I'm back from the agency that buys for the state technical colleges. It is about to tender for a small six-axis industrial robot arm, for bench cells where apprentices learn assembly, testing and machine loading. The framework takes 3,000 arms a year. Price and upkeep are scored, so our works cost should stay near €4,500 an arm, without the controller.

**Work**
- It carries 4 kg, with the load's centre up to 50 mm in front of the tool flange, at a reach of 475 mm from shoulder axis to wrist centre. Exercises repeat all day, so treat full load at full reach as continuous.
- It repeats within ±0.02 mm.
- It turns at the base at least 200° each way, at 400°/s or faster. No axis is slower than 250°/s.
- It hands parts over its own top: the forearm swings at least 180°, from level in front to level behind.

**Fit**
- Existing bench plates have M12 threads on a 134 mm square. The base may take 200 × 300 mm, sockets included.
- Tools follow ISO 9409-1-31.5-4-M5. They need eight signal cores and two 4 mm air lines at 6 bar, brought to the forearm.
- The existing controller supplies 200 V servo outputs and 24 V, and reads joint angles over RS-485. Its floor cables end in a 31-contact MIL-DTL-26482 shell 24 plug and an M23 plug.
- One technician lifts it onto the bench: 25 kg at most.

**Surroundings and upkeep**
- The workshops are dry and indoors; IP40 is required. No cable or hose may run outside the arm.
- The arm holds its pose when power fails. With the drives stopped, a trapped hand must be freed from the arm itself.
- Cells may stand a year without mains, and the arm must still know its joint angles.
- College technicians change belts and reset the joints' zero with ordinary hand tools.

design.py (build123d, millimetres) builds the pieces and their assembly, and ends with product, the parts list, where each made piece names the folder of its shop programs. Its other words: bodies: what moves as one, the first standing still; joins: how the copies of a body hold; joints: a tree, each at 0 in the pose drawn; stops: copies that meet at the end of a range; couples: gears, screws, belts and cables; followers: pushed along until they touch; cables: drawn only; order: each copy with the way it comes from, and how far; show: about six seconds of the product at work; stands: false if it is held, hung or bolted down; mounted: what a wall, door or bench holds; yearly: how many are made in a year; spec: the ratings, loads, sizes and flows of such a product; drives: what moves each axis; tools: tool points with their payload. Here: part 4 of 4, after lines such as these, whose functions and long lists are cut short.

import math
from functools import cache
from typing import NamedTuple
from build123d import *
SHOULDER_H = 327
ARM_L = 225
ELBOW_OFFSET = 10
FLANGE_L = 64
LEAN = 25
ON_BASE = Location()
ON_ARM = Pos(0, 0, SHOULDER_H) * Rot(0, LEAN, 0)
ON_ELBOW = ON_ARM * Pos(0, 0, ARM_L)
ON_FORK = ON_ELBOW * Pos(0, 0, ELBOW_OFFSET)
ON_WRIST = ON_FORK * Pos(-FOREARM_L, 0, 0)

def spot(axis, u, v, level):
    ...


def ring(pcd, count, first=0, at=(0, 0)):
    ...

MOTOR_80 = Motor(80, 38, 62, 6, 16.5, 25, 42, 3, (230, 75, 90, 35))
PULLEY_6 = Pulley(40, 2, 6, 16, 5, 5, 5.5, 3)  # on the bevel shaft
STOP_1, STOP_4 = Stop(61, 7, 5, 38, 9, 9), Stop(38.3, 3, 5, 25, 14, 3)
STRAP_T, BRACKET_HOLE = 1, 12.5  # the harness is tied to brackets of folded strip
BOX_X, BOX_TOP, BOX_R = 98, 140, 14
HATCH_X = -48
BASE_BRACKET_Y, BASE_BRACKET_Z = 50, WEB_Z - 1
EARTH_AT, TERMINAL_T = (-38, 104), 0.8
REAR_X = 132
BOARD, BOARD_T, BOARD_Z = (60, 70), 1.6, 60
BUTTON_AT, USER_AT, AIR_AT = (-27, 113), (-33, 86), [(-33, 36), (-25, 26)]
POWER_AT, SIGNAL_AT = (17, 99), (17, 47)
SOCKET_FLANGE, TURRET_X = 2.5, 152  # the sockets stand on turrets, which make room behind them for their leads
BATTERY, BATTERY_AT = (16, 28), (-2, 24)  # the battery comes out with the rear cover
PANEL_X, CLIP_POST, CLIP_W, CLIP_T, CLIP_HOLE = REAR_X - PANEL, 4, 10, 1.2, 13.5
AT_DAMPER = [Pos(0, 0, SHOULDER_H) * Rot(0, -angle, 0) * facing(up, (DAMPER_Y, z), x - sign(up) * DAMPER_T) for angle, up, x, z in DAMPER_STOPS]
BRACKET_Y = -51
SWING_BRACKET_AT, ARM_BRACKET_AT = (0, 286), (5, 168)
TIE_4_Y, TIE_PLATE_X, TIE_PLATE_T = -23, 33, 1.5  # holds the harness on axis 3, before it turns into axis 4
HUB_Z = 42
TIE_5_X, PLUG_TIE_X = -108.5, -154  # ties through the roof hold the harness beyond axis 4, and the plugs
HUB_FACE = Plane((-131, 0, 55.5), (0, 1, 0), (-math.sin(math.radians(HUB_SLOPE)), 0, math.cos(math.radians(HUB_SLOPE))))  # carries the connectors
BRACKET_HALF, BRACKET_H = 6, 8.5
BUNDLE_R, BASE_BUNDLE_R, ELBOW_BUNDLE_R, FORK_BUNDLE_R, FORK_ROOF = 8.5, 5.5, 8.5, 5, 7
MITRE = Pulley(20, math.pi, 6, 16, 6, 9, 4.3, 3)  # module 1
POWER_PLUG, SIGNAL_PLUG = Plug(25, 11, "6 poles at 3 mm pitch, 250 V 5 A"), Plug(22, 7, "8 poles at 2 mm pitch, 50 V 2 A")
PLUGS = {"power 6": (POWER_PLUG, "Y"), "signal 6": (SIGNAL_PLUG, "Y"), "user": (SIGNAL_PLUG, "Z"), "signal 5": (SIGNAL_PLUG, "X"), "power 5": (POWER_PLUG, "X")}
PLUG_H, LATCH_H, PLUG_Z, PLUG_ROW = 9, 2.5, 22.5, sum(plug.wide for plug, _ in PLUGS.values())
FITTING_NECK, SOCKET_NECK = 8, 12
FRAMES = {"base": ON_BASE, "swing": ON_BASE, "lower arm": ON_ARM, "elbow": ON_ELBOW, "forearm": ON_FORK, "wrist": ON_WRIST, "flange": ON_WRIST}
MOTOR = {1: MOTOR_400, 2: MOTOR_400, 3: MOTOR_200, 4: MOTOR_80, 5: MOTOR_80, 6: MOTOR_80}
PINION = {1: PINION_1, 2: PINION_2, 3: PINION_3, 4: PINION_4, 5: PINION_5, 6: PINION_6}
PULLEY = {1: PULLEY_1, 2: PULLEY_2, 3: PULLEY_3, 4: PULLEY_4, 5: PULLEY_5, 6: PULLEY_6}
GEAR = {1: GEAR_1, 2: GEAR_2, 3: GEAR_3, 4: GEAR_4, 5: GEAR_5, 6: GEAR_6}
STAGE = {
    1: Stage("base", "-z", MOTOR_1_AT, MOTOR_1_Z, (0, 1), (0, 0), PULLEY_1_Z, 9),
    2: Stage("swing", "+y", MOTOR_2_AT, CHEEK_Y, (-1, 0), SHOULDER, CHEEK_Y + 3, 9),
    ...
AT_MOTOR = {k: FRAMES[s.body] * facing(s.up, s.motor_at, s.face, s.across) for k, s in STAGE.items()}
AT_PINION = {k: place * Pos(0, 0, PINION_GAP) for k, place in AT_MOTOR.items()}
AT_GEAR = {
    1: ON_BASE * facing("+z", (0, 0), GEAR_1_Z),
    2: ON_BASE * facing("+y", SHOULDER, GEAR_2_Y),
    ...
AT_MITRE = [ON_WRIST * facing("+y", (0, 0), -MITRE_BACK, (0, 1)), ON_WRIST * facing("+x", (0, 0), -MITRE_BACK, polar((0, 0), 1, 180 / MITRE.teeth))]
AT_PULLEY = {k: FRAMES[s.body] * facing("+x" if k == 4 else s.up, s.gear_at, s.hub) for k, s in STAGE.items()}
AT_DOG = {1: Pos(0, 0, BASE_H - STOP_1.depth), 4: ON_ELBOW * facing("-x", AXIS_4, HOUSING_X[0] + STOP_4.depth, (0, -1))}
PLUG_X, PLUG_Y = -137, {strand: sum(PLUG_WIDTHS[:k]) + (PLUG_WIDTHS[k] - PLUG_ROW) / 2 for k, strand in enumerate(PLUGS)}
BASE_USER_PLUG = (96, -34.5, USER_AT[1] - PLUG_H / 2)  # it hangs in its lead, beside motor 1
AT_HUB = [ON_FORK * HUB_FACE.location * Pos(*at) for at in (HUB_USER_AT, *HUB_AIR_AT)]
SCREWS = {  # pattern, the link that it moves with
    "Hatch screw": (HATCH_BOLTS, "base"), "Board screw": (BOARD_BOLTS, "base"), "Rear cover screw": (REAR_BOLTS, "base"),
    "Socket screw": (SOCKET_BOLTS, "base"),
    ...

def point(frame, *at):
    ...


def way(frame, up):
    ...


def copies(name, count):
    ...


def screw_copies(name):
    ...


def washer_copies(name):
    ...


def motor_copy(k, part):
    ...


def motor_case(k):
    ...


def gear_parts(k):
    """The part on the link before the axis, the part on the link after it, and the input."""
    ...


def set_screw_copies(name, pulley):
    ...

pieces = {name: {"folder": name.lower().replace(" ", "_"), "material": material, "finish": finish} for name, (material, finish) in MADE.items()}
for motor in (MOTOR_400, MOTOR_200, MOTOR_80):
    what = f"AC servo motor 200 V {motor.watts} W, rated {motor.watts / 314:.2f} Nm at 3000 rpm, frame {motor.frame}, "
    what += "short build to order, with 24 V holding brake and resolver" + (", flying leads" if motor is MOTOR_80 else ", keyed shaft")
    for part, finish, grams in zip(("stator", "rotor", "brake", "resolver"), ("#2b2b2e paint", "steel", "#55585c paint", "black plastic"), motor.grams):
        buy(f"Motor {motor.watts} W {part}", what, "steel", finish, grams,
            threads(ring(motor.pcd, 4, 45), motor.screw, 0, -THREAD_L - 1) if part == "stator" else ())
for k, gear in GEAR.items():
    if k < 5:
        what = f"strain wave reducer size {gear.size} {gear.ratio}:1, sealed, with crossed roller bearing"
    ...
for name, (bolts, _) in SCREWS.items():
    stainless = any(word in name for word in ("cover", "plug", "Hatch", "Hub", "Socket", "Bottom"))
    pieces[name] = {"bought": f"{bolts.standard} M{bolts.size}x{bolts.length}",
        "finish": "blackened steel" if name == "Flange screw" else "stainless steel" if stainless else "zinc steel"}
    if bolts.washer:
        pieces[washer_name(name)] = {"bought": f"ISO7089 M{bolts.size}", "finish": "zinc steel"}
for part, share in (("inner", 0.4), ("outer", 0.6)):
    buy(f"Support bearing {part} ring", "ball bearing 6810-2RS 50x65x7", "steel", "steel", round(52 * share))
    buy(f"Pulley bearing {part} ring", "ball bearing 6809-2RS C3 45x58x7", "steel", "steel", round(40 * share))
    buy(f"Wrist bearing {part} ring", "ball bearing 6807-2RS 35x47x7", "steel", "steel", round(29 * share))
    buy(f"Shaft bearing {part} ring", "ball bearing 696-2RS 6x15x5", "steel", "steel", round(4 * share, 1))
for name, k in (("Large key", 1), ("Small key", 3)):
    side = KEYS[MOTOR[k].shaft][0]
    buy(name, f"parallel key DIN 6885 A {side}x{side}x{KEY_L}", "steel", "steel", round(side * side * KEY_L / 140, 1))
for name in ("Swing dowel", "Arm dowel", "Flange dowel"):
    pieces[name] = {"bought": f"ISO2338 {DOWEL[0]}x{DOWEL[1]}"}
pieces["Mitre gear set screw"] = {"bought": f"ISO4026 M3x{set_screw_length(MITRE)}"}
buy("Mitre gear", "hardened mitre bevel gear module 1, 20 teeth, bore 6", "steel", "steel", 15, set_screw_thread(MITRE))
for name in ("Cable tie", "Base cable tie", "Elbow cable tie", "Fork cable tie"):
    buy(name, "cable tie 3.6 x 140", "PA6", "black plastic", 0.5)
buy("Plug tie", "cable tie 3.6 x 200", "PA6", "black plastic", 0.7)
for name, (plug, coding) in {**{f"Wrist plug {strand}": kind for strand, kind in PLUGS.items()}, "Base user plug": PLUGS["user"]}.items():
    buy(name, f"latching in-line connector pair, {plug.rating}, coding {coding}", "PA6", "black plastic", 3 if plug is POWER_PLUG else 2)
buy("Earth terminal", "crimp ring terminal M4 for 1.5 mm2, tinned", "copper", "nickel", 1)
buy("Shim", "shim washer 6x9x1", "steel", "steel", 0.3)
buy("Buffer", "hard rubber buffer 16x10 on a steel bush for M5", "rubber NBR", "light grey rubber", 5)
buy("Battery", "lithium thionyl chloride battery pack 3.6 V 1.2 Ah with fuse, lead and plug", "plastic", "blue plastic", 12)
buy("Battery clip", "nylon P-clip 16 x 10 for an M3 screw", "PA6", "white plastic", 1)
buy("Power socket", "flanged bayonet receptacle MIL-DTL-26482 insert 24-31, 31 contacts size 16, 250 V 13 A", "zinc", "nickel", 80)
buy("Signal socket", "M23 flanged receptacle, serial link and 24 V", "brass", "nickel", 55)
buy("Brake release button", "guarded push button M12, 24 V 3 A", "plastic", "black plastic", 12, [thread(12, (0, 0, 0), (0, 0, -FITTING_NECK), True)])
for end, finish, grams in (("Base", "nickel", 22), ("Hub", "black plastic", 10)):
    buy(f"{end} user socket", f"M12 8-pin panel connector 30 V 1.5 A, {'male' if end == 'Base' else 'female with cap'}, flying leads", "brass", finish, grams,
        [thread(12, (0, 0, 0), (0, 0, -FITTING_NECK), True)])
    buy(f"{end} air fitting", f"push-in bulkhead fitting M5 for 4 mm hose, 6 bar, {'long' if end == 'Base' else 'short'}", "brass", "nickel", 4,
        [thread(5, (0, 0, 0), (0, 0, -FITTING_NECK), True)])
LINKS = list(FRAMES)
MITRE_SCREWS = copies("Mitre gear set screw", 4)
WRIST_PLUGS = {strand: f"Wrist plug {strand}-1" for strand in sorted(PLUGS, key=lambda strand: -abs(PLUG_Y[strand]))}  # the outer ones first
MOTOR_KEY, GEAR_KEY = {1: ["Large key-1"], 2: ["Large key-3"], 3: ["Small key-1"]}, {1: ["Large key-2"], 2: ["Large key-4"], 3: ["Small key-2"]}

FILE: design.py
bodies = {
    "base": [],
    "swing": ["Swing-1", "Swing support-1", "Swing cover-1", "Swing support cover-1", "Cable bracket-1", "Cable tie-1", "Cable sleeve 1-1", "Cable guard-1",
        *copies("Swing dowel", 2), *copies("Damper", 2), "Support bearing inner ring-1"],
    "lower arm": ["Lower arm-1", "Arm support-1", "Arm cover-1", "Arm support cover-1", "Cable bracket-2", "Cable tie-2", "Buffer-1",
        *copies("Arm dowel", 2), "Support bearing outer ring-1", "Support bearing inner ring-2"],
    "elbow": ["Elbow housing-1", "Housing cover-1", "Motor plate 4-1", "Tie plate-1", "Elbow cable tie-1", "Support bearing outer ring-2"],
    "forearm": ["Wrist fork-1", "Extension-1", "Cable sleeve 4-1", *copies("Fork cover", 2), "User hub-1", "Hub user socket-1", *copies("Hub air fitting", 2),
        "Fork cable tie-1", *WRIST_PLUGS.values(), "Plug tie-1", "Wrist bearing outer ring-1"],
    "wrist": ["Wrist body-1", "Trunnion-1", "Wrist bearing inner ring-1", *copies("Shaft bearing outer ring", 2)],
    "flange": ["Tool flange-1", "Flange dowel-1"],
    "bevel shaft": ["Bevel shaft-1", "Mitre gear-1", *MITRE_SCREWS[:2], *copies("Shim", 2), *copies("Shaft bearing inner ring", 2), "Pulley 6-1",
        *set_screw_copies("Pulley 6", PULLEY_6)],
    "dog 1": ["Stop dog 1-1"], "dog 4": ["Stop dog 4-1"],
}
for name, (_, body) in SCREWS.items():
    bodies[body] += screw_copies(name) + washer_copies(name)
for k in STAGE:
    fixed, moved, generator = gear_parts(k)
    bodies[LINKS[k - 1]].append(fixed)
    bodies[LINKS[k]].append(moved)
    bodies[STAGE[k].body] += [*motor_case(k), f"Belt {k}-1"]
    wheel = [f"Pulley {k}-1", *set_screw_copies(f"Pulley {k}", PULLEY[k])] if k < 6 else ["Mitre gear-2", *MITRE_SCREWS[2:], "Shim-3"]
    bodies[f"gear {k} input"] = [generator, *wheel, *GEAR_KEY.get(k, ())]
    bodies[f"motor {k} rotor"] = [motor_copy(k, "rotor"), f"Motor pulley {k}-1", *set_screw_copies(f"Motor pulley {k}", PINION[k]), *MOTOR_KEY.get(k, ())]
bodies["gear 1 input"] += ["Input shaft 1-1", "Pulley bearing inner ring-1"]

# The torques lie within the gears' limits for average and repeated peak load; every motor gives more, and stays under its 6500 rpm.
# The motors shed their heat through their flanges into the castings, which have no vents.
# The controller keeps all ranges, and slows axis 1 where a load far from the flange would ask more than its peak of axis 5.
# Just past their ranges, axes 1 and 4 end on floating crush dogs, axis 2 on two dampers and axis 3 on its buffer.
AXES = {
    1: (ON_BASE, "+z", [-230, 230], 460, 51, 127),
    2: (ON_ARM, "-y", [-115 + LEAN, 113 + LEAN], 360, 52, 107),
    3: (ON_ELBOW, "-y", [-205, 55], 280, 31, 70),
    4: (ON_FORK, "-x", [-230, 230], 560, 7, 20),
    5: (ON_WRIST, "-y", [-125, 120], 420, 5, 11),
    6: (ON_WRIST, "-x", [-400, 400], 750, 3.5, 8.3),
}
joints, couples = [], []
for k, (frame, up, limits, *_) in AXES.items():
    fixed, moved, generator = gear_parts(k)
    axis, centre = way(frame, up), point(AT_GEAR[k], 0, 0, GEAR[k].length / 2)
    joints += [{"name": f"axis {k}", "type": "hinge", "on": LINKS[k - 1], "moves": LINKS[k], "at": centre, "axis": axis, "range": limits},
               {"name": f"gear {k} input", "type": "hinge", "on": LINKS[k - 1], "moves": f"gear {k} input", "at": centre, "axis": axis},
               {"name": f"motor {k} rotor", "type": "hinge", "on": STAGE[k].body, "moves": f"motor {k} rotor", "at": point(AT_MOTOR[k], 0, 0, -10),
                   "axis": way(AT_MOTOR[k], "+z")}]
    couples.append({"follows": f"gear {k} input", "drive": f"axis {k}", "ratio": GEAR[k].ratio + 1 if "ring" in moved else -GEAR[k].ratio,
        "between": [generator, moved], "unit": True})
    if k == 6:  # Tilting the wrist also turns the bevel shaft against it, for which the controller corrects motor 6; the couples leave that out
        joints.append({"name": "bevel shaft", "type": "hinge", "on": "wrist", "moves": "bevel shaft", "at": point(ON_WRIST, 0, -29, 0),
            "axis": way(ON_WRIST, "-y")})
        couples.append({"follows": "bevel shaft", "drive": "gear 6 input", "ratio": -1, "between": ["Mitre gear-1", "Mitre gear-2"]})
    couples.append({"follows": f"motor {k} rotor", "drive": f"gear {k} input" if k < 6 else "bevel shaft", "between": [f"Motor pulley {k}-1", f"Pulley {k}-1"],
        "belt": f"Belt {k}-1"})
DOGS = {1: (STOP_1, "Base-1", "Swing-1"), 4: (STOP_4, "Elbow housing-1", "Extension-1")}  # the fixed and the turning piece
joints += [{"name": f"dog {k}", "type": "hinge", "on": LINKS[k - 1], "moves": f"dog {k}", "at": point(AT_DOG[k], 0, 0, stop.depth / 2), "axis": way(*AXES[k][:2]),
    "range": [-stop.travel, stop.travel]} for k, (stop, _, _) in DOGS.items()]
followers = [{"joint": f"dog {k}", "between": [f"Stop dog {k}-1", turning], "pushed": True} for k, (_, _, turning) in DOGS.items()]
stops = [{"joint": f"dog {k}", "at": end * stop.travel, "between": [f"Stop dog {k}-1", fixed]} for k, (stop, fixed, _) in DOGS.items() for end in (-1, 1)]


def put(what, body="base", up=None, travel=40):
    step = {"put": [what] if isinstance(what, str) else list(what)}
    return {**step, "from": way(FRAMES[body] if isinstance(body, str) else body, up), "travel": travel} if up else step


def drive_in(name, travel=None):
    bolts, body = SCREWS[name]
    return put(screw_copies(name), body, bolts.up, travel or bolts.length + 8)


def drive_in_on_washers(name, travel):
    """The washers are captive on their screws and come with them."""
    bolts, body = SCREWS[name]
    return [put(washer_copies(name), body, bolts.up, travel), drive_in(name, travel)]


def fit_wheel(place, pulley, wheel, screws, key=()):
    return [*[put(copy, place, "+x", 12) for copy in key], put(wheel, place, "+z", 30), *[put(screw, place, up, 12) for screw, up in zip(screws, pulley.screw_ways)]]


def lay_belt(k):
    """An endless belt is slipped over its pulleys and tightened by sliding the motor."""
    return {"put": [f"Belt {k}-1"], "in_place": "wound"}


def lay_plug(strand):
    """Down through the window under the hub, aside to its place in the row, and forward."""
    moves = [(up, long) for up, long in (("+x", 14), ("-y", PLUG_Y[strand]), ("+z", 30)) if long]
    return {"put": [WRIST_PLUGS[strand]], "path": [[long * v for v in way(ON_FORK, up)] for up, long in moves]}


def motor_unit(k, plate=False, then=()):
    mount = [put(f"Motor plate {k}-1", STAGE[k].body, STAGE[k].up), drive_in(f"Motor {k} screw")] if plate else []
    wheel = fit_wheel(AT_PINION[k], PINION[k], f"Motor pulley {k}-1", set_screw_copies(f"Motor pulley {k}", PINION[k]), MOTOR_KEY.get(k, ()))
    return {"group": f"motor {k}", "steps": [put([*motor_case(k), motor_copy(k, "rotor")]), *mount, *wheel, *then]}


def gear_unit(k):
    if k == 6:
        wheel = [put("Shim-3", "wrist", "+x", 20), *fit_wheel(AT_MITRE[1], MITRE, "Mitre gear-2", MITRE_SCREWS[2:])]
    else:
        wheel = fit_wheel(AT_PULLEY[k], PULLEY[k], "Input shaft 1-1" if k == 1 else f"Pulley {k}-1", set_screw_copies(f"Pulley {k}", PULLEY[k]), GEAR_KEY.get(k, ()))
    return {"group": f"gear {k}", "steps": [put(gear_parts(k)), *wheel]}


def bearing(name, k):
    return [f"{name} bearing inner ring-{k}", f"{name} bearing outer ring-{k}"]


TIES = dict(zip([*copies("Cable tie", 2), *copies("Base cable tie", 2), "Elbow cable tie-1", "Fork cable tie-1"], [*copies("Cable bracket", 4), "Tie plate-1",
    "Wrist fork-1"]))
order = [
    put("Base-1"), drive_in("Base plug screw"), put("Stop dog 1-1", "base", "+z", 15),
    {"group": "swing", "steps": [put("Swing-1"), put(copies("Swing dowel", 2), "swing", "-y", 60),
        *[put(damper, place, "+z", 20) for damper, place in zip(copies("Damper", 2), AT_DAMPER)], put("Cable sleeve 1-1", "swing", "-z"), gear_unit(1),
        put("@gear 1", "swing", "-z", 160), drive_in("Swing screw"), put(bearing("Pulley", 1), "swing", "-z", 50), put("Pulley 1-1", "swing", "-z", 30)]},
    put("@swing", "base", "+z", 150), drive_in("Deck screw", 130),
    # Belt 1 goes in on its motor's pulley, its free end sagging under the input shaft; through the floor window it is lifted over Pulley 1, which has no flanges
    motor_unit(1, plate=True, then=[lay_belt(1)]), put("@motor 1", "base", "+x", 90), *drive_in_on_washers("Plate 1 screw", 60), put("Cable guard-1", "swing", "-z"),
    gear_unit(2), put("@gear 2", "swing", "-y", 180), drive_in("Gear 2 screw", 40),
    put("Lower arm-1", "lower arm", "-y", 180), drive_in("Lower arm screw", 80),
    {"group": "swing support", "steps": [put("Swing support-1"), put(bearing("Support", 1), "swing", "+y", 20)]}, put("@swing support", "swing", "-y", 60),
    drive_in("Swing support screw", 60),
    motor_unit(2), put("@motor 2", "swing", "-y", 180), *drive_in_on_washers("Motor 2 screw", 40), lay_belt(2),
    put(copies("Arm dowel", 2), "lower arm", "-y", 30), put("Buffer-1", "lower arm", "-y", 90), drive_in("Buffer screw", 100),
    gear_unit(3), put("@gear 3", "lower arm", "-y", 140), drive_in("Gear 3 screw", 40),
    put("Elbow housing-1", "elbow", "-y", 110), drive_in("Housing screw", 100), drive_in("Boss screw"), put("Stop dog 4-1", "elbow", "-x", 15),
    {"group": "arm support", "steps": [put("Arm support-1"), put(bearing("Support", 2), "lower arm", "+y", 30)]}, put("@arm support", "lower arm", "-y", 80),
    drive_in("Root screw", 70), drive_in("Cheek screw", 70),
    motor_unit(3), put("@motor 3", "lower arm", "-y", 180), *drive_in_on_washers("Motor 3 screw", 40), lay_belt(3),
    {"group": "forearm", "steps": [
        put("Wrist fork-1"), put("Wrist body-1", "wrist", "-x", 90),
        gear_unit(5), put("@gear 5", "forearm", "+y"), drive_in("Gear 5 screw", 25), drive_in("Wrist screw", 80),
        # The first bearing is pressed onto the bevel shaft by its inner ring; both go into the trunnion under a sleeve that bears on both rings
        {"group": "trunnion", "steps": [put("Trunnion-1"), {"group": "bevel shaft", "steps": [put("Bevel shaft-1"), put(bearing("Shaft", 1), "wrist", "+y", 20)]},
                                        put("@bevel shaft", "wrist", "+y", 35), put(bearing("Shaft", 2), "wrist", "-y", 20),
                                        put("Shim-1", "wrist", "+y", 20), *fit_wheel(AT_MITRE[0], MITRE, "Mitre gear-1", MITRE_SCREWS[:2]),
                                        put("Shim-2", "wrist", "-y", 20), *fit_wheel(AT_PULLEY[6], PULLEY_6, "Pulley 6-1", copies("Pulley 6 set screw", 2))]},
        put("@trunnion", "wrist", "-y", 60), drive_in("Trunnion screw", 40), put(bearing("Wrist", 1), "wrist", "-y", 30),
        gear_unit(6), put("@gear 6", "wrist", "-x", 60), drive_in("Gear 6 screw"), drive_in("Collar screw"),
        # The flange lies face down on the anvil and takes its dowel from a punch that stops on its back, so that no press force reaches gear 6
        {"group": "tool flange", "steps": [put("Tool flange-1"), put("Flange dowel-1", "flange", "+x", 15)]},
        put("@tool flange", "flange", "-x", 20), drive_in("Flange screw"),
        motor_unit(5), put("@motor 5", "forearm", "-y", 110), *drive_in_on_washers("Motor 5 screw", 25), motor_unit(6), put("@motor 6", "forearm", "+y", 110),
        *drive_in_on_washers("Motor 6 screw", 25), lay_belt(5), lay_belt(6),
        put("Extension-1", "forearm", "+x", 20), drive_in("Fork screw", 30), drive_in("Ring plug screw"), put("Cable sleeve 4-1", "forearm", "+x", 20),
        gear_unit(4), put("@gear 4", "forearm", "+x", 70), drive_in("Extension screw")]},
    put("@forearm", "forearm", "-x", 80), drive_in("Gear 4 screw", 110),
    # Belt 4 goes in on its motor's pulley and slides over Pulley 4, which has no flanges; a spring gauge pulls the motor down while the plate is screwed tight
    motor_unit(4, plate=True, then=[lay_belt(4)]), put("@motor 4", "elbow", "+x", 110), *drive_in_on_washers("Plate 4 screw", 90),
    put("Tie plate-1", "elbow", "+x", 60), drive_in("Tie plate screw"),
    put("Cable bracket-1", "swing", "-y"), drive_in("Swing bracket screw", 35), put("Cable bracket-2", "lower arm", "-y"), drive_in("Arm bracket screw", 35),
    *[{"put": [f"Cable bracket-{k}"], "path": [[0, 0, -5], [0, inward, 0], [0, 0, -60]]} for k, inward in ((3, 7), (4, -7))],
    drive_in("Base bracket screw", 60), {"put": list(TIES), "in_place": "tied"},
    # The plugs are mated outside the window and laid in; the hub stands ready beside it, its socket screwed in and its tail in the user plug
    *[lay_plug(strand) for strand in WRIST_PLUGS],
    {"put": ["Plug tie-1"], "in_place": "tied"},
    put("Earth terminal-1", "base", "+x", 20), *drive_in_on_washers("Earth screw", 20),
    put("Housing cover-1", "elbow", "+x", 30), drive_in("Housing cover screw", 25),
    {"group": "hub", "steps": [put("User hub-1"), {"put": ["Hub user socket-1", *copies("Hub air fitting", 2)], "from": way(AT_HUB[0], "+z"), "travel": 20}]},
    put("@hub", "forearm", "+z"), drive_in("Hub screw", 30),
    put("Fork cover-1", "forearm", "+y"), drive_in("Right fork cover screw"), put("Fork cover-2", "forearm", "-y"), drive_in("Left fork cover screw"),
    put("Arm cover-1", "lower arm", "+y"), drive_in("Arm cover screw"), put("Arm support cover-1", "lower arm", "-y"), drive_in("Arm support cover screw"),
    put("Swing cover-1", "swing", "+y"), drive_in("Swing cover screw"), put("Swing support cover-1", "swing", "-y"), drive_in("Swing support cover screw"),
    {"group": "hatch", "steps": [put("Hatch-1"), put("Measurement board-1", "base", "+x", 20), drive_in("Board screw")]}, put("@hatch", "base", "-x", 60),
    drive_in("Hatch screw", 30),
    {"group": "rear cover", "steps": [put("Rear cover-1"),
        put(["Power socket-1", "Signal socket-1", "Base user socket-1", "Brake release button-1", *copies("Base air fitting", 2)], "base", "+x", 20),
        drive_in("Socket screw", 35), {"group": "battery", "steps": [put("Battery clip-1"), put("Battery-1", "base", "-y", 25)]},
        put("@battery", "base", "-x", 50), drive_in("Clip screw", 50)]},
    {"put": ["Base user plug-1"], "path": [[0, 0, -4], [40, 0, 0]]}, put("@rear cover", "base", "+x"), drive_in("Rear cover screw", 50),
    put("Bottom plate-1", "base", "-z"), drive_in("Bottom screw"),
]

# Harness. The drives and the two-channel stop circuit are in the controller's cabinet.
# Rails: 3 x 200 V from six drives, through the power socket (peak 8 A for motors 1 and 2, 5 A for motor 3, 2.5 A for motors 4 to 6; a third of that in steady work);
#   24 V 2 A for the brakes, through the power socket, switched by the controller's brake contactor or by the release button;
#   24 V 0.3 A for the board, through the signal socket, which the board turns into 5 V and 3.3 V; 3.6 V from the battery keeps the turn counters.
# Each motor: one lead from the power socket, with U, V, W and earth (0.75 mm2 for motors 1 and 2, else 0.5 mm2) and a brake pair (0.25 mm2);
#   and one screened resolver lead (excitation, sine, cosine) to the board, J1 to J6. Motors 5 and 6 have flying leads to coded plugs under the hub.
# The power socket's 31 contacts: 18 phases, 7 earths, 4 for the brakes (three brakes' cores are crimped to each), 2 for the button.
# Board to signal socket: J7, RS-485 behind a TVS array, and 24 V. Battery to board: J8. Earth lead, 1.5 mm2: power socket to the earth screw in the base;
#   each link that carries a motor is earthed through that motor's earth core, 0.05 ohm at most.
# User lines, base to hub: one 8-core lead (30 V 1.5 A), which plugs into the tail of the M12 socket at each end, and two 4 mm air hoses (6 bar).
# A lead is a loose braid of ETFE cores, greased where it twists, and the harness is tied on both sides of axes 1 to 4. It is threaded before its plugs' shells go on.
POWER_D = {1: 6, 2: 6, 3: 5, 4: 5, 5: 5, 6: 5}
SIGNAL_D, USER_D, TAIL_D, HOSE_D, EARTH_D, WIRE_D = 4, 4.5, 3, 4, 3, 1.5
X, Y, Z = Vector(1, 0, 0), Vector(0, 1, 0), Vector(0, 0, 1)
BOARD_PLUGS = {**{k: (-20 if k % 2 else 20, 21 - 11 * ((k - 1) // 2)) for k in STAGE}, 7: (12, -29), 8: (-14, -29)}
STRANDS = dict(zip(("user", "power 5", "signal 5", "signal 6", "power 6", "air 1", "air 2", "power 3", "power 2", "signal 3", "signal 2", "power 4",
    "signal 4"), [(0, 0), *ring(9.6, 6), *ring(17, 6, 30)]))
FEEDERS = {**dict(zip((f"power {k}" for k in (4, 2, 5, 3, 6)), ring(9.4, 5))),  # their places in the two bundles in the base
    **dict(zip(("user", "air 1", "air 2", *(f"signal {k}" for k in range(2, 7))), [(0, 0), *ring(9.4, 7)]))}
LAYERS = {"power 5": (-5.7, 2.5), "power 2": (0, 2.5), "power 4": (5.7, 2.5), "power 3": (-2.8, -2.5), "power 6": (2.8, -2.5),  # in the loops: outward, down
    **dict(zip(("air 2", "signal 6", "user", "signal 3", "air 1", "signal 5", "signal 4", "signal 2"),
        [(4.2 * (k - 1.5), v) for v in (2.1, -2.1) for k in range(4)]))}
TIED_Y, TIED_Z = BRACKET_Y - BRACKET_H - STRAP_T - BUNDLE_R, BASE_BRACKET_Z - BRACKET_H - STRAP_T - BASE_BUNDLE_R
SOCKET_X = TURRET_X - SOCKET_NECK
# A run lists: link, centre, direction, across, the bundle's spread across and in depth.
# Arches and loops in the base let the rear cover and the hatch come off on their leads.
POWER_RUN = [("base", (SOCKET_X, POWER_AT[0] + 8, POWER_AT[1]), (-1, 0.5, 0), Y, 0.4, 2), ("base", (107, 39.5, 103), (-1, 0.1, 0.3), Y, 0.15, 2.4),
    ("base", (72, 39.5, 108), -X, Y, 0.15, 2.2), ("base", (38, 40.5, 86), (-0.45, 0.1, -0.9), Y, 0.3, 1.6)]
SIGNAL_RUN = [("base", (-27, -36, 78), (0.5, -0.8, 0.3), Z, 1.3, 0.7), ("base", (2, -48, 86), X, Z, 1, 1)]
USER_RUN = [("base", (79, -42.8, 72), Z, Y, 0.4, 1.2), ("base", (56, -42.8, 102), -X, Y, 0.4, 1.2)]
TAIL_LOOP = [((112, -33, 86), -X), ((102, -32.5, 96), Z), ((112, -34, 106), (1, -0.2, 0)), ((122, -37, 96), -Z), ((112, -36, 86), (-1, 0.15, 0))]
LOOP = [((0, BASE_BRACKET_Y, TIED_Z), -X, Y), ((-21, 45, 25), (-0.77, -0.44, -0.49), (-0.66, 0.67, 0.36)),  # centre, direction, outward; on the +y side
    ((-18.5, 15.5, 10.8), (0.8, -0.6, 0), (-0.6, -0.8, 0.25))]
TRUNK = [
    ("swing", (0, 0, 159), Z, X, 1, 0.95), ("swing", (-4, -25, 186), (0, -0.95, 0.3), X, 1.6, 0.4),
    ("swing", (-8, -46, 192), (0, -0.9, 0.4), X, 1.6, 0.45),
    ("swing", (-8, -72, 220), Z, X, 1.6, 0.6), ("swing", spot("y", *SWING_BRACKET_AT, TIED_Y), Z, X, 0.85, 0.7),
    ("swing", (0, TIED_Y, SHOULDER_H - 22), Z, X, 1.2, 0.7), ("swing", (0, -47, SHOULDER_H), Y, X, 1, 0.7),
    ("lower arm", (0, -27, 0), Y, X, 1, 0.7), ("lower arm", (6, -1, 26), Z, X, 1.2, 0.7), ("lower arm", (11, -2, 48), (0, -0.15, 1), X, 1.3, 0.5),
    ("lower arm", (12, -19, 72), (0, -0.85, 0.5), X, 1.4, 0.25),
    ("lower arm", (6, -42, 80), (0, -1, 0.05), X, 1.3, 0.4), ("lower arm", (11, -63, 110), Z, X, 1.3, 0.7),
    ("lower arm", spot("y", *ARM_BRACKET_AT, TIED_Y), Z, X, 0.85, 0.7),
    ("lower arm", (0, -61, ARM_L - 4), (0, 0.9, 0.4), X, 0.95, 0.95), ("elbow", (0.5, TIE_4_Y, -2), Y, X, 0.95, 0.95),
    ("elbow", (-25, 0, ELBOW_OFFSET), -X, Y, 1, 1), ("forearm", (-80, 0, 0), -X, Y, 1, 0.9), ("forearm", (-96, 0, 10), (-0.55, 0, 0.9), Y, 1.3, 0.6),
    ("forearm", (TIE_5_X, 0, HUB_Z - FORK_ROOF - FORK_BUNDLE_R), (-0.9, 0, 0.45), Y, 1.3, 0.4),
]
TURNS = {  # from the front ends of the wrist plugs: centre, direction
    "power 5": [((-180, -6, 25.5), (0.1, -0.95, 0.3))], "signal 5": [((-170.5, -14, 24), (0.5, -0.85, 0.25))],
    "power 6": [((-178.5, 3, 29.5), (0.05, 1, -0.15)), ((-158.5, 28, 32), X)], "signal 6": [((-174, 6.5, 30), (0, 0.95, 0.3)), ((-156.5, 25, 25.5), X)],
    "user": [((-171, -12, 33), -Y), ((-152, -28, 23), X), ((-121.5, -13.5, 30.5), (0.65, 0.3, 0.7))]}
LEAVES = {2: 4, 3: 12, 4: 16}  # how many stations of the trunk a motor's leads share


def station(body, at, heading):
    frame = FRAMES[body]
    return [body, point(frame, *at), [round(v, 4) for v in (frame * Pos(Vector(heading).normalized())).position - frame.position]]


def on(body, *stops):
    return [station(body, at, heading) for at, heading in stops]


def along(run, place):
    """The stations of the strand that has this place in a run's bundle."""
    a, b = place
    found = []
    for body, at, heading, across, wide, deep in run:
        depth = Vector(heading).cross(Vector(across)).normalized()
        found.append(station(body, Vector(at) + depth.cross(Vector(heading).normalized()) * a * wide + depth * b * deep, heading))
    return found


def through_axes(strand, side, count=len(TRUNK)):
    """Down to the tie on that side of the base; two layers deep in a loop on the side away from belt 1, which takes the twist of axis 1; through the guard's
    mouth into the sleeve; and up the arm."""
    feed = [("base", (31, side * 46, 55), (-0.1, side * 0.1, -1), Y, 1, 1)]
    loop = [("base", *[(x, side * y, z) for x, y, z in vectors], 1, side) for vectors in LOOP]
    bore = [("base", (0, side * 4.8 + 0.5, 31), Z, -X, 1, side)]
    return along(feed, FEEDERS[strand]) + along(loop + bore, LAYERS[strand]) + along(TRUNK[:count], STRANDS[strand])


def from_board(plug, pole=0):
    u, v = BOARD_PLUGS[plug]
    return on("base", ((HATCH_X + BOARD_T, u + pole, BOARD_Z + v), X))


def reverse(stations):
    return [[body, at, [-v for v in heading]] for body, at, heading in stations[::-1]]


def at_motor(k, at, heading):
    body = STAGE[k].body
    place = FRAMES[body].inverse() * AT_MOTOR[k]
    return station(body, (place * Pos(at)).position, (place * Pos(heading)).position - place.position)


def at_plug(strand, end):
    """The harness fans out into the plugs' rear ends (1); the flying leads leave their front ends (-1)."""
    y, z = PLUG_Y[strand], PLUG_Z + PLUG_H / 2
    return station("forearm", (PLUG_X, y, z), (-1, y / 80, -0.1)) if end > 0 else station("forearm", (PLUG_X - PLUGS[strand][0].long, y, z), -X)


def at_base_plug(reach):
    return on("base", (Vector(BASE_USER_PLUG) + Vector(-reach, 0, PLUG_H / 2), -X))


def to_motor(k, side):
    """The end of a lead at motor k, or at its plug; side is 1 for its power lead and -1 for its resolver lead."""
    motor, body = MOTOR[k], STAGE[k].body
    rear = at_motor(k, (5 * side, 0.42 * motor.frame, -motor.length), Z)
    flank = at_motor(k, (9 * side, 0.44 * motor.frame, 6 - motor.length), -side * X)
    if k == 1:
        return [*on(body, ((69, side * 34.5, 106), Z), ((90, side * 32, 127.5), (1, -side * 0.15, 0.1))), flank]
    if k < 4:
        return [rear] if k == 2 else [*on(body, ((20.5 + 5 * side, -59, 92 + 3 * side), (0.7 - 0.25 * side, 0, 0.75)), ((34, -42, 104 + 5 * side), Y)), rear]
    if k == 4:
        top = at_motor(k, (5, motor.frame / 2, 4 - motor.length), Vector(0.9, -0.4, 0))
        if side > 0:
            return [*on(body, ((9.5, 3.5, 15), (0.65, 0.75, 0)), ((25.5, 12, 3.5), (0.6, -0.1, -0.8))), top]
        return [*on(body, ((15, 6, 6), (0.3, 0.95, -0.1)), ((26, 21.5, -4), (0.45, 0.25, -0.85))), flank]
    return [at_plug(f"{'power' if side > 0 else 'signal'} {k}", 1)]

def flying_lead(k, side):
    """From its plug round to the rear cap of motor 5 or 6."""
    strand, top = f"{'power' if side > 0 else 'signal'} {k}", (4 * side, MOTOR_80.frame / 2, 3 - MOTOR_80.length)
    return [at_plug(strand, -1), *on("forearm", *TURNS[strand]), at_motor(k, top, Vector(0, -0.8, -0.6) if k == 5 else Vector(0.85, -0.5, 0))]


def to_hub(place):
    inside = ON_FORK.inverse() * place
    return [station("forearm", (inside * Pos(0, 0, -FITTING_NECK)).position, HUB_FACE.z_dir)]


def lead(d, finish, *runs):
    return {"d": d, "finish": finish, "through": [stop for run in runs for stop in run]}


def from_rear(at, heading=-X):
    return on("base", ((REAR_X - FITTING_NECK, *at), heading))


POWER_LEAD, SIGNAL_LEAD = "orange plastic", "green plastic"
cables = [
    lead(POWER_D[1], POWER_LEAD, on("base", ((SOCKET_X, POWER_AT[0] + 4, POWER_AT[1] - 12), (-0.8, 0.7, 0)), ((94, 34, 83), -X)), to_motor(1, 1)),
    lead(SIGNAL_D, SIGNAL_LEAD, from_board(1), on("base", ((-8, -32, 70), X), ((46, -33, 83), (0.9, 0.1, 0.45))), to_motor(1, -1))]
for k in range(2, 7):
    power, signal, count = f"power {k}", f"signal {k}", LEAVES.get(k, len(TRUNK))
    across = on("base", ((-31, 4, from_board(k)[0][1][2]), -Y)) if k % 2 == 0 else []
    cables += [lead(POWER_D[k], POWER_LEAD, along(POWER_RUN, FEEDERS[power]), through_axes(power, 1, count), to_motor(k, 1)),
        lead(SIGNAL_D, SIGNAL_LEAD, from_board(k), across, along(SIGNAL_RUN[k % 2:], FEEDERS[signal]), through_axes(signal, -1, count), to_motor(k, -1))]
cables += [lead(d, finish, flying_lead(k, side)) for k in (5, 6) for side, d, finish in ((1, POWER_D[k], POWER_LEAD), (-1, SIGNAL_D, SIGNAL_LEAD))]
cables += [
    lead(TAIL_D, "grey plastic", from_rear(USER_AT), on("base", *TAIL_LOOP), at_base_plug(0)),
    lead(USER_D, "grey plastic", at_base_plug(SIGNAL_PLUG.long), on("base", ((42.5, -44, 77.5), (-0.7, -0.5, -0.5))), through_axes("user", -1),
        [at_plug("user", 1)]),
    lead(TAIL_D, "grey plastic", [at_plug("user", -1)], on("forearm", *TURNS["user"]), to_hub(AT_HUB[0])),
    *[lead(HOSE_D, "blue plastic", from_rear(at, (-1, -0.4, 0)), on("base", ((97, -39, at[1] + 9), (-0.75, -0.2, 0.6))), along(USER_RUN, FEEDERS[strand]),
        through_axes(strand, -1), to_hub(place)) for strand, at, place in zip(("air 1", "air 2"), AIR_AT, AT_HUB[1:])],
    lead(SIGNAL_D, "grey plastic", on("base", ((SOCKET_X, SIGNAL_AT[0] + 4, SIGNAL_AT[1]), (-1, 0.4, 0)), ((104, 34, 52), (-1, 0, 0.1)), ((66, 34, 54), (-1, 0, 0.3)),
        ((14, 32, 84), -X), ((-24, 32, 56), (-0.2, -0.2, -1))), reverse(from_board(7))),
    *[lead(WIRE_D, "brown plastic", from_rear((BUTTON_AT[0], BUTTON_AT[1] + pole), (-1, 0.8, 0)), on("base", ((121, -17, 112 + pole), Y),
        ((122, 0, 104 + pole), (0.3, 1, -0.3)), ((SOCKET_X, POWER_AT[0] - 8, POWER_AT[1] + 4 + pole), X))) for pole in (-2, 2)],
    *[lead(WIRE_D, finish, on("base", ((PANEL_X - 11 + pole, BATTERY_AT[0] - BATTERY[1] / 2, BATTERY_AT[1]), -Y), ((119 + pole, -23, 33), Z),
        ((121 + pole, -26, 49), (-0.3, -0.6, 0.7)), ((104, -32, 55 + pole), -X), ((50, -32, 66 + pole), (-1, 0, 0.3)), ((10, -30, 76 + pole), -X),
        ((-28, -30, 50 + pole), (-0.3, 0.3, -0.9))), reverse(from_board(8, pole))) for pole, finish in ((-1, "red plastic"), (1, "black plastic"))],
    lead(EARTH_D, "yellow plastic", on("base", ((SOCKET_X, POWER_AT[0] - 9, POWER_AT[1] - 8), (-1, -0.2, -0.3)), ((122.5, -3, 74), (0, -0.5, -0.85)),
        ((122, -19, 64), (-0.1, -1, 0.2)), ((109, -35, 79), (-0.7, -0.3, 0.6)), ((BOX_X + 2, EARTH_AT[0], EARTH_AT[1] - 13), (-0.3, 0, 1)))),
]

product = {
    "name": "Six-axis industrial robot arm, 4 kg, 475 mm reach",
    "yearly": 3000,
    "pieces": pieces,
    "bodies": bodies,
    "joins": [
        *[[dowel, f"{link}-1", "press"] for name, link in (("Swing dowel", "Swing"), ("Arm dowel", "Lower arm")) for dowel in copies(name, 2)],
        *[[tie, holder, "tie"] for tie, holder in TIES.items()],
        *[["Plug tie-1", held, "tie"] for held in ("Wrist fork-1", *WRIST_PLUGS.values())],
        *[[damper, "Swing-1", "press"] for damper in copies("Damper", 2)],
        ["Battery-1", "Battery clip-1", "clamp"], ["Cable sleeve 1-1", "Swing-1", "snap"], ["Cable sleeve 4-1", "Extension-1", "snap"],
        ["Cable guard-1", "Cable sleeve 1-1", "snap"], ["Flange dowel-1", "Tool flange-1", "press"],
        ["Pulley bearing inner ring-1", "Input shaft 1-1", "press"], ["Pulley 1-1", "Input shaft 1-1", "press"],
        ["Support bearing inner ring-1", "Swing support-1", "press"], ["Support bearing inner ring-2", "Arm support-1", "press"],
        ["Wrist bearing inner ring-1", "Trunnion-1", "press"],
        *[[ring_copy, "Trunnion-1", "press"] for ring_copy in copies("Shaft bearing outer ring", 2)],
        *[[ring_copy, "Bevel shaft-1", "press"] for ring_copy in copies("Shaft bearing inner ring", 2)],
    ],
    "joints": joints,
    "couples": couples,
    "followers": followers,
    "stops": stops,
    "drives": [{"joint": f"axis {k}", "by": [motor_copy(k, "stator"), motor_copy(k, "rotor")], "rated": rated, "peak": peak, "speed": speed, "brake": True,
        **({"with": "axis 5"} if k == 6 else {})}
               for k, (_, _, _, speed, rated, peak) in AXES.items()],
    "tools": [{"on": "Tool flange-1", "at": point(ON_WRIST, -FLANGE_L, 0, 0), "payload_kg": 4}],
    "cables": cables,
    "order": order,
    "show": [
        {"move": {"axis 1": -60, "axis 2": 65, "axis 3": 5, "axis 5": 45}, "seconds": 1.2},
        {"move": {"axis 2": 80, "axis 3": 5, "axis 5": 30}, "seconds": 0.6},
        {"move": {"axis 2": 30, "axis 3": -10, "axis 5": 70}, "seconds": 0.7},
        {"move": {"axis 1": 95, "axis 2": 55, "axis 3": -25, "axis 4": 90, "axis 5": -70}, "seconds": 1.4},
        {"move": {"axis 6": 400}, "seconds": 1},
        {"move": {f"axis {k}": 0 for k in AXES}, "seconds": 1.3},
    ],
    "stands": False,
    "mounted": ["Base-1"],
    "spec": {"grams": 21000, "volts": 200, "ip": 40, "mates": [["Tool flange-1", "PCD 31.5"], ["Base-1", "holes 134"]]},
}
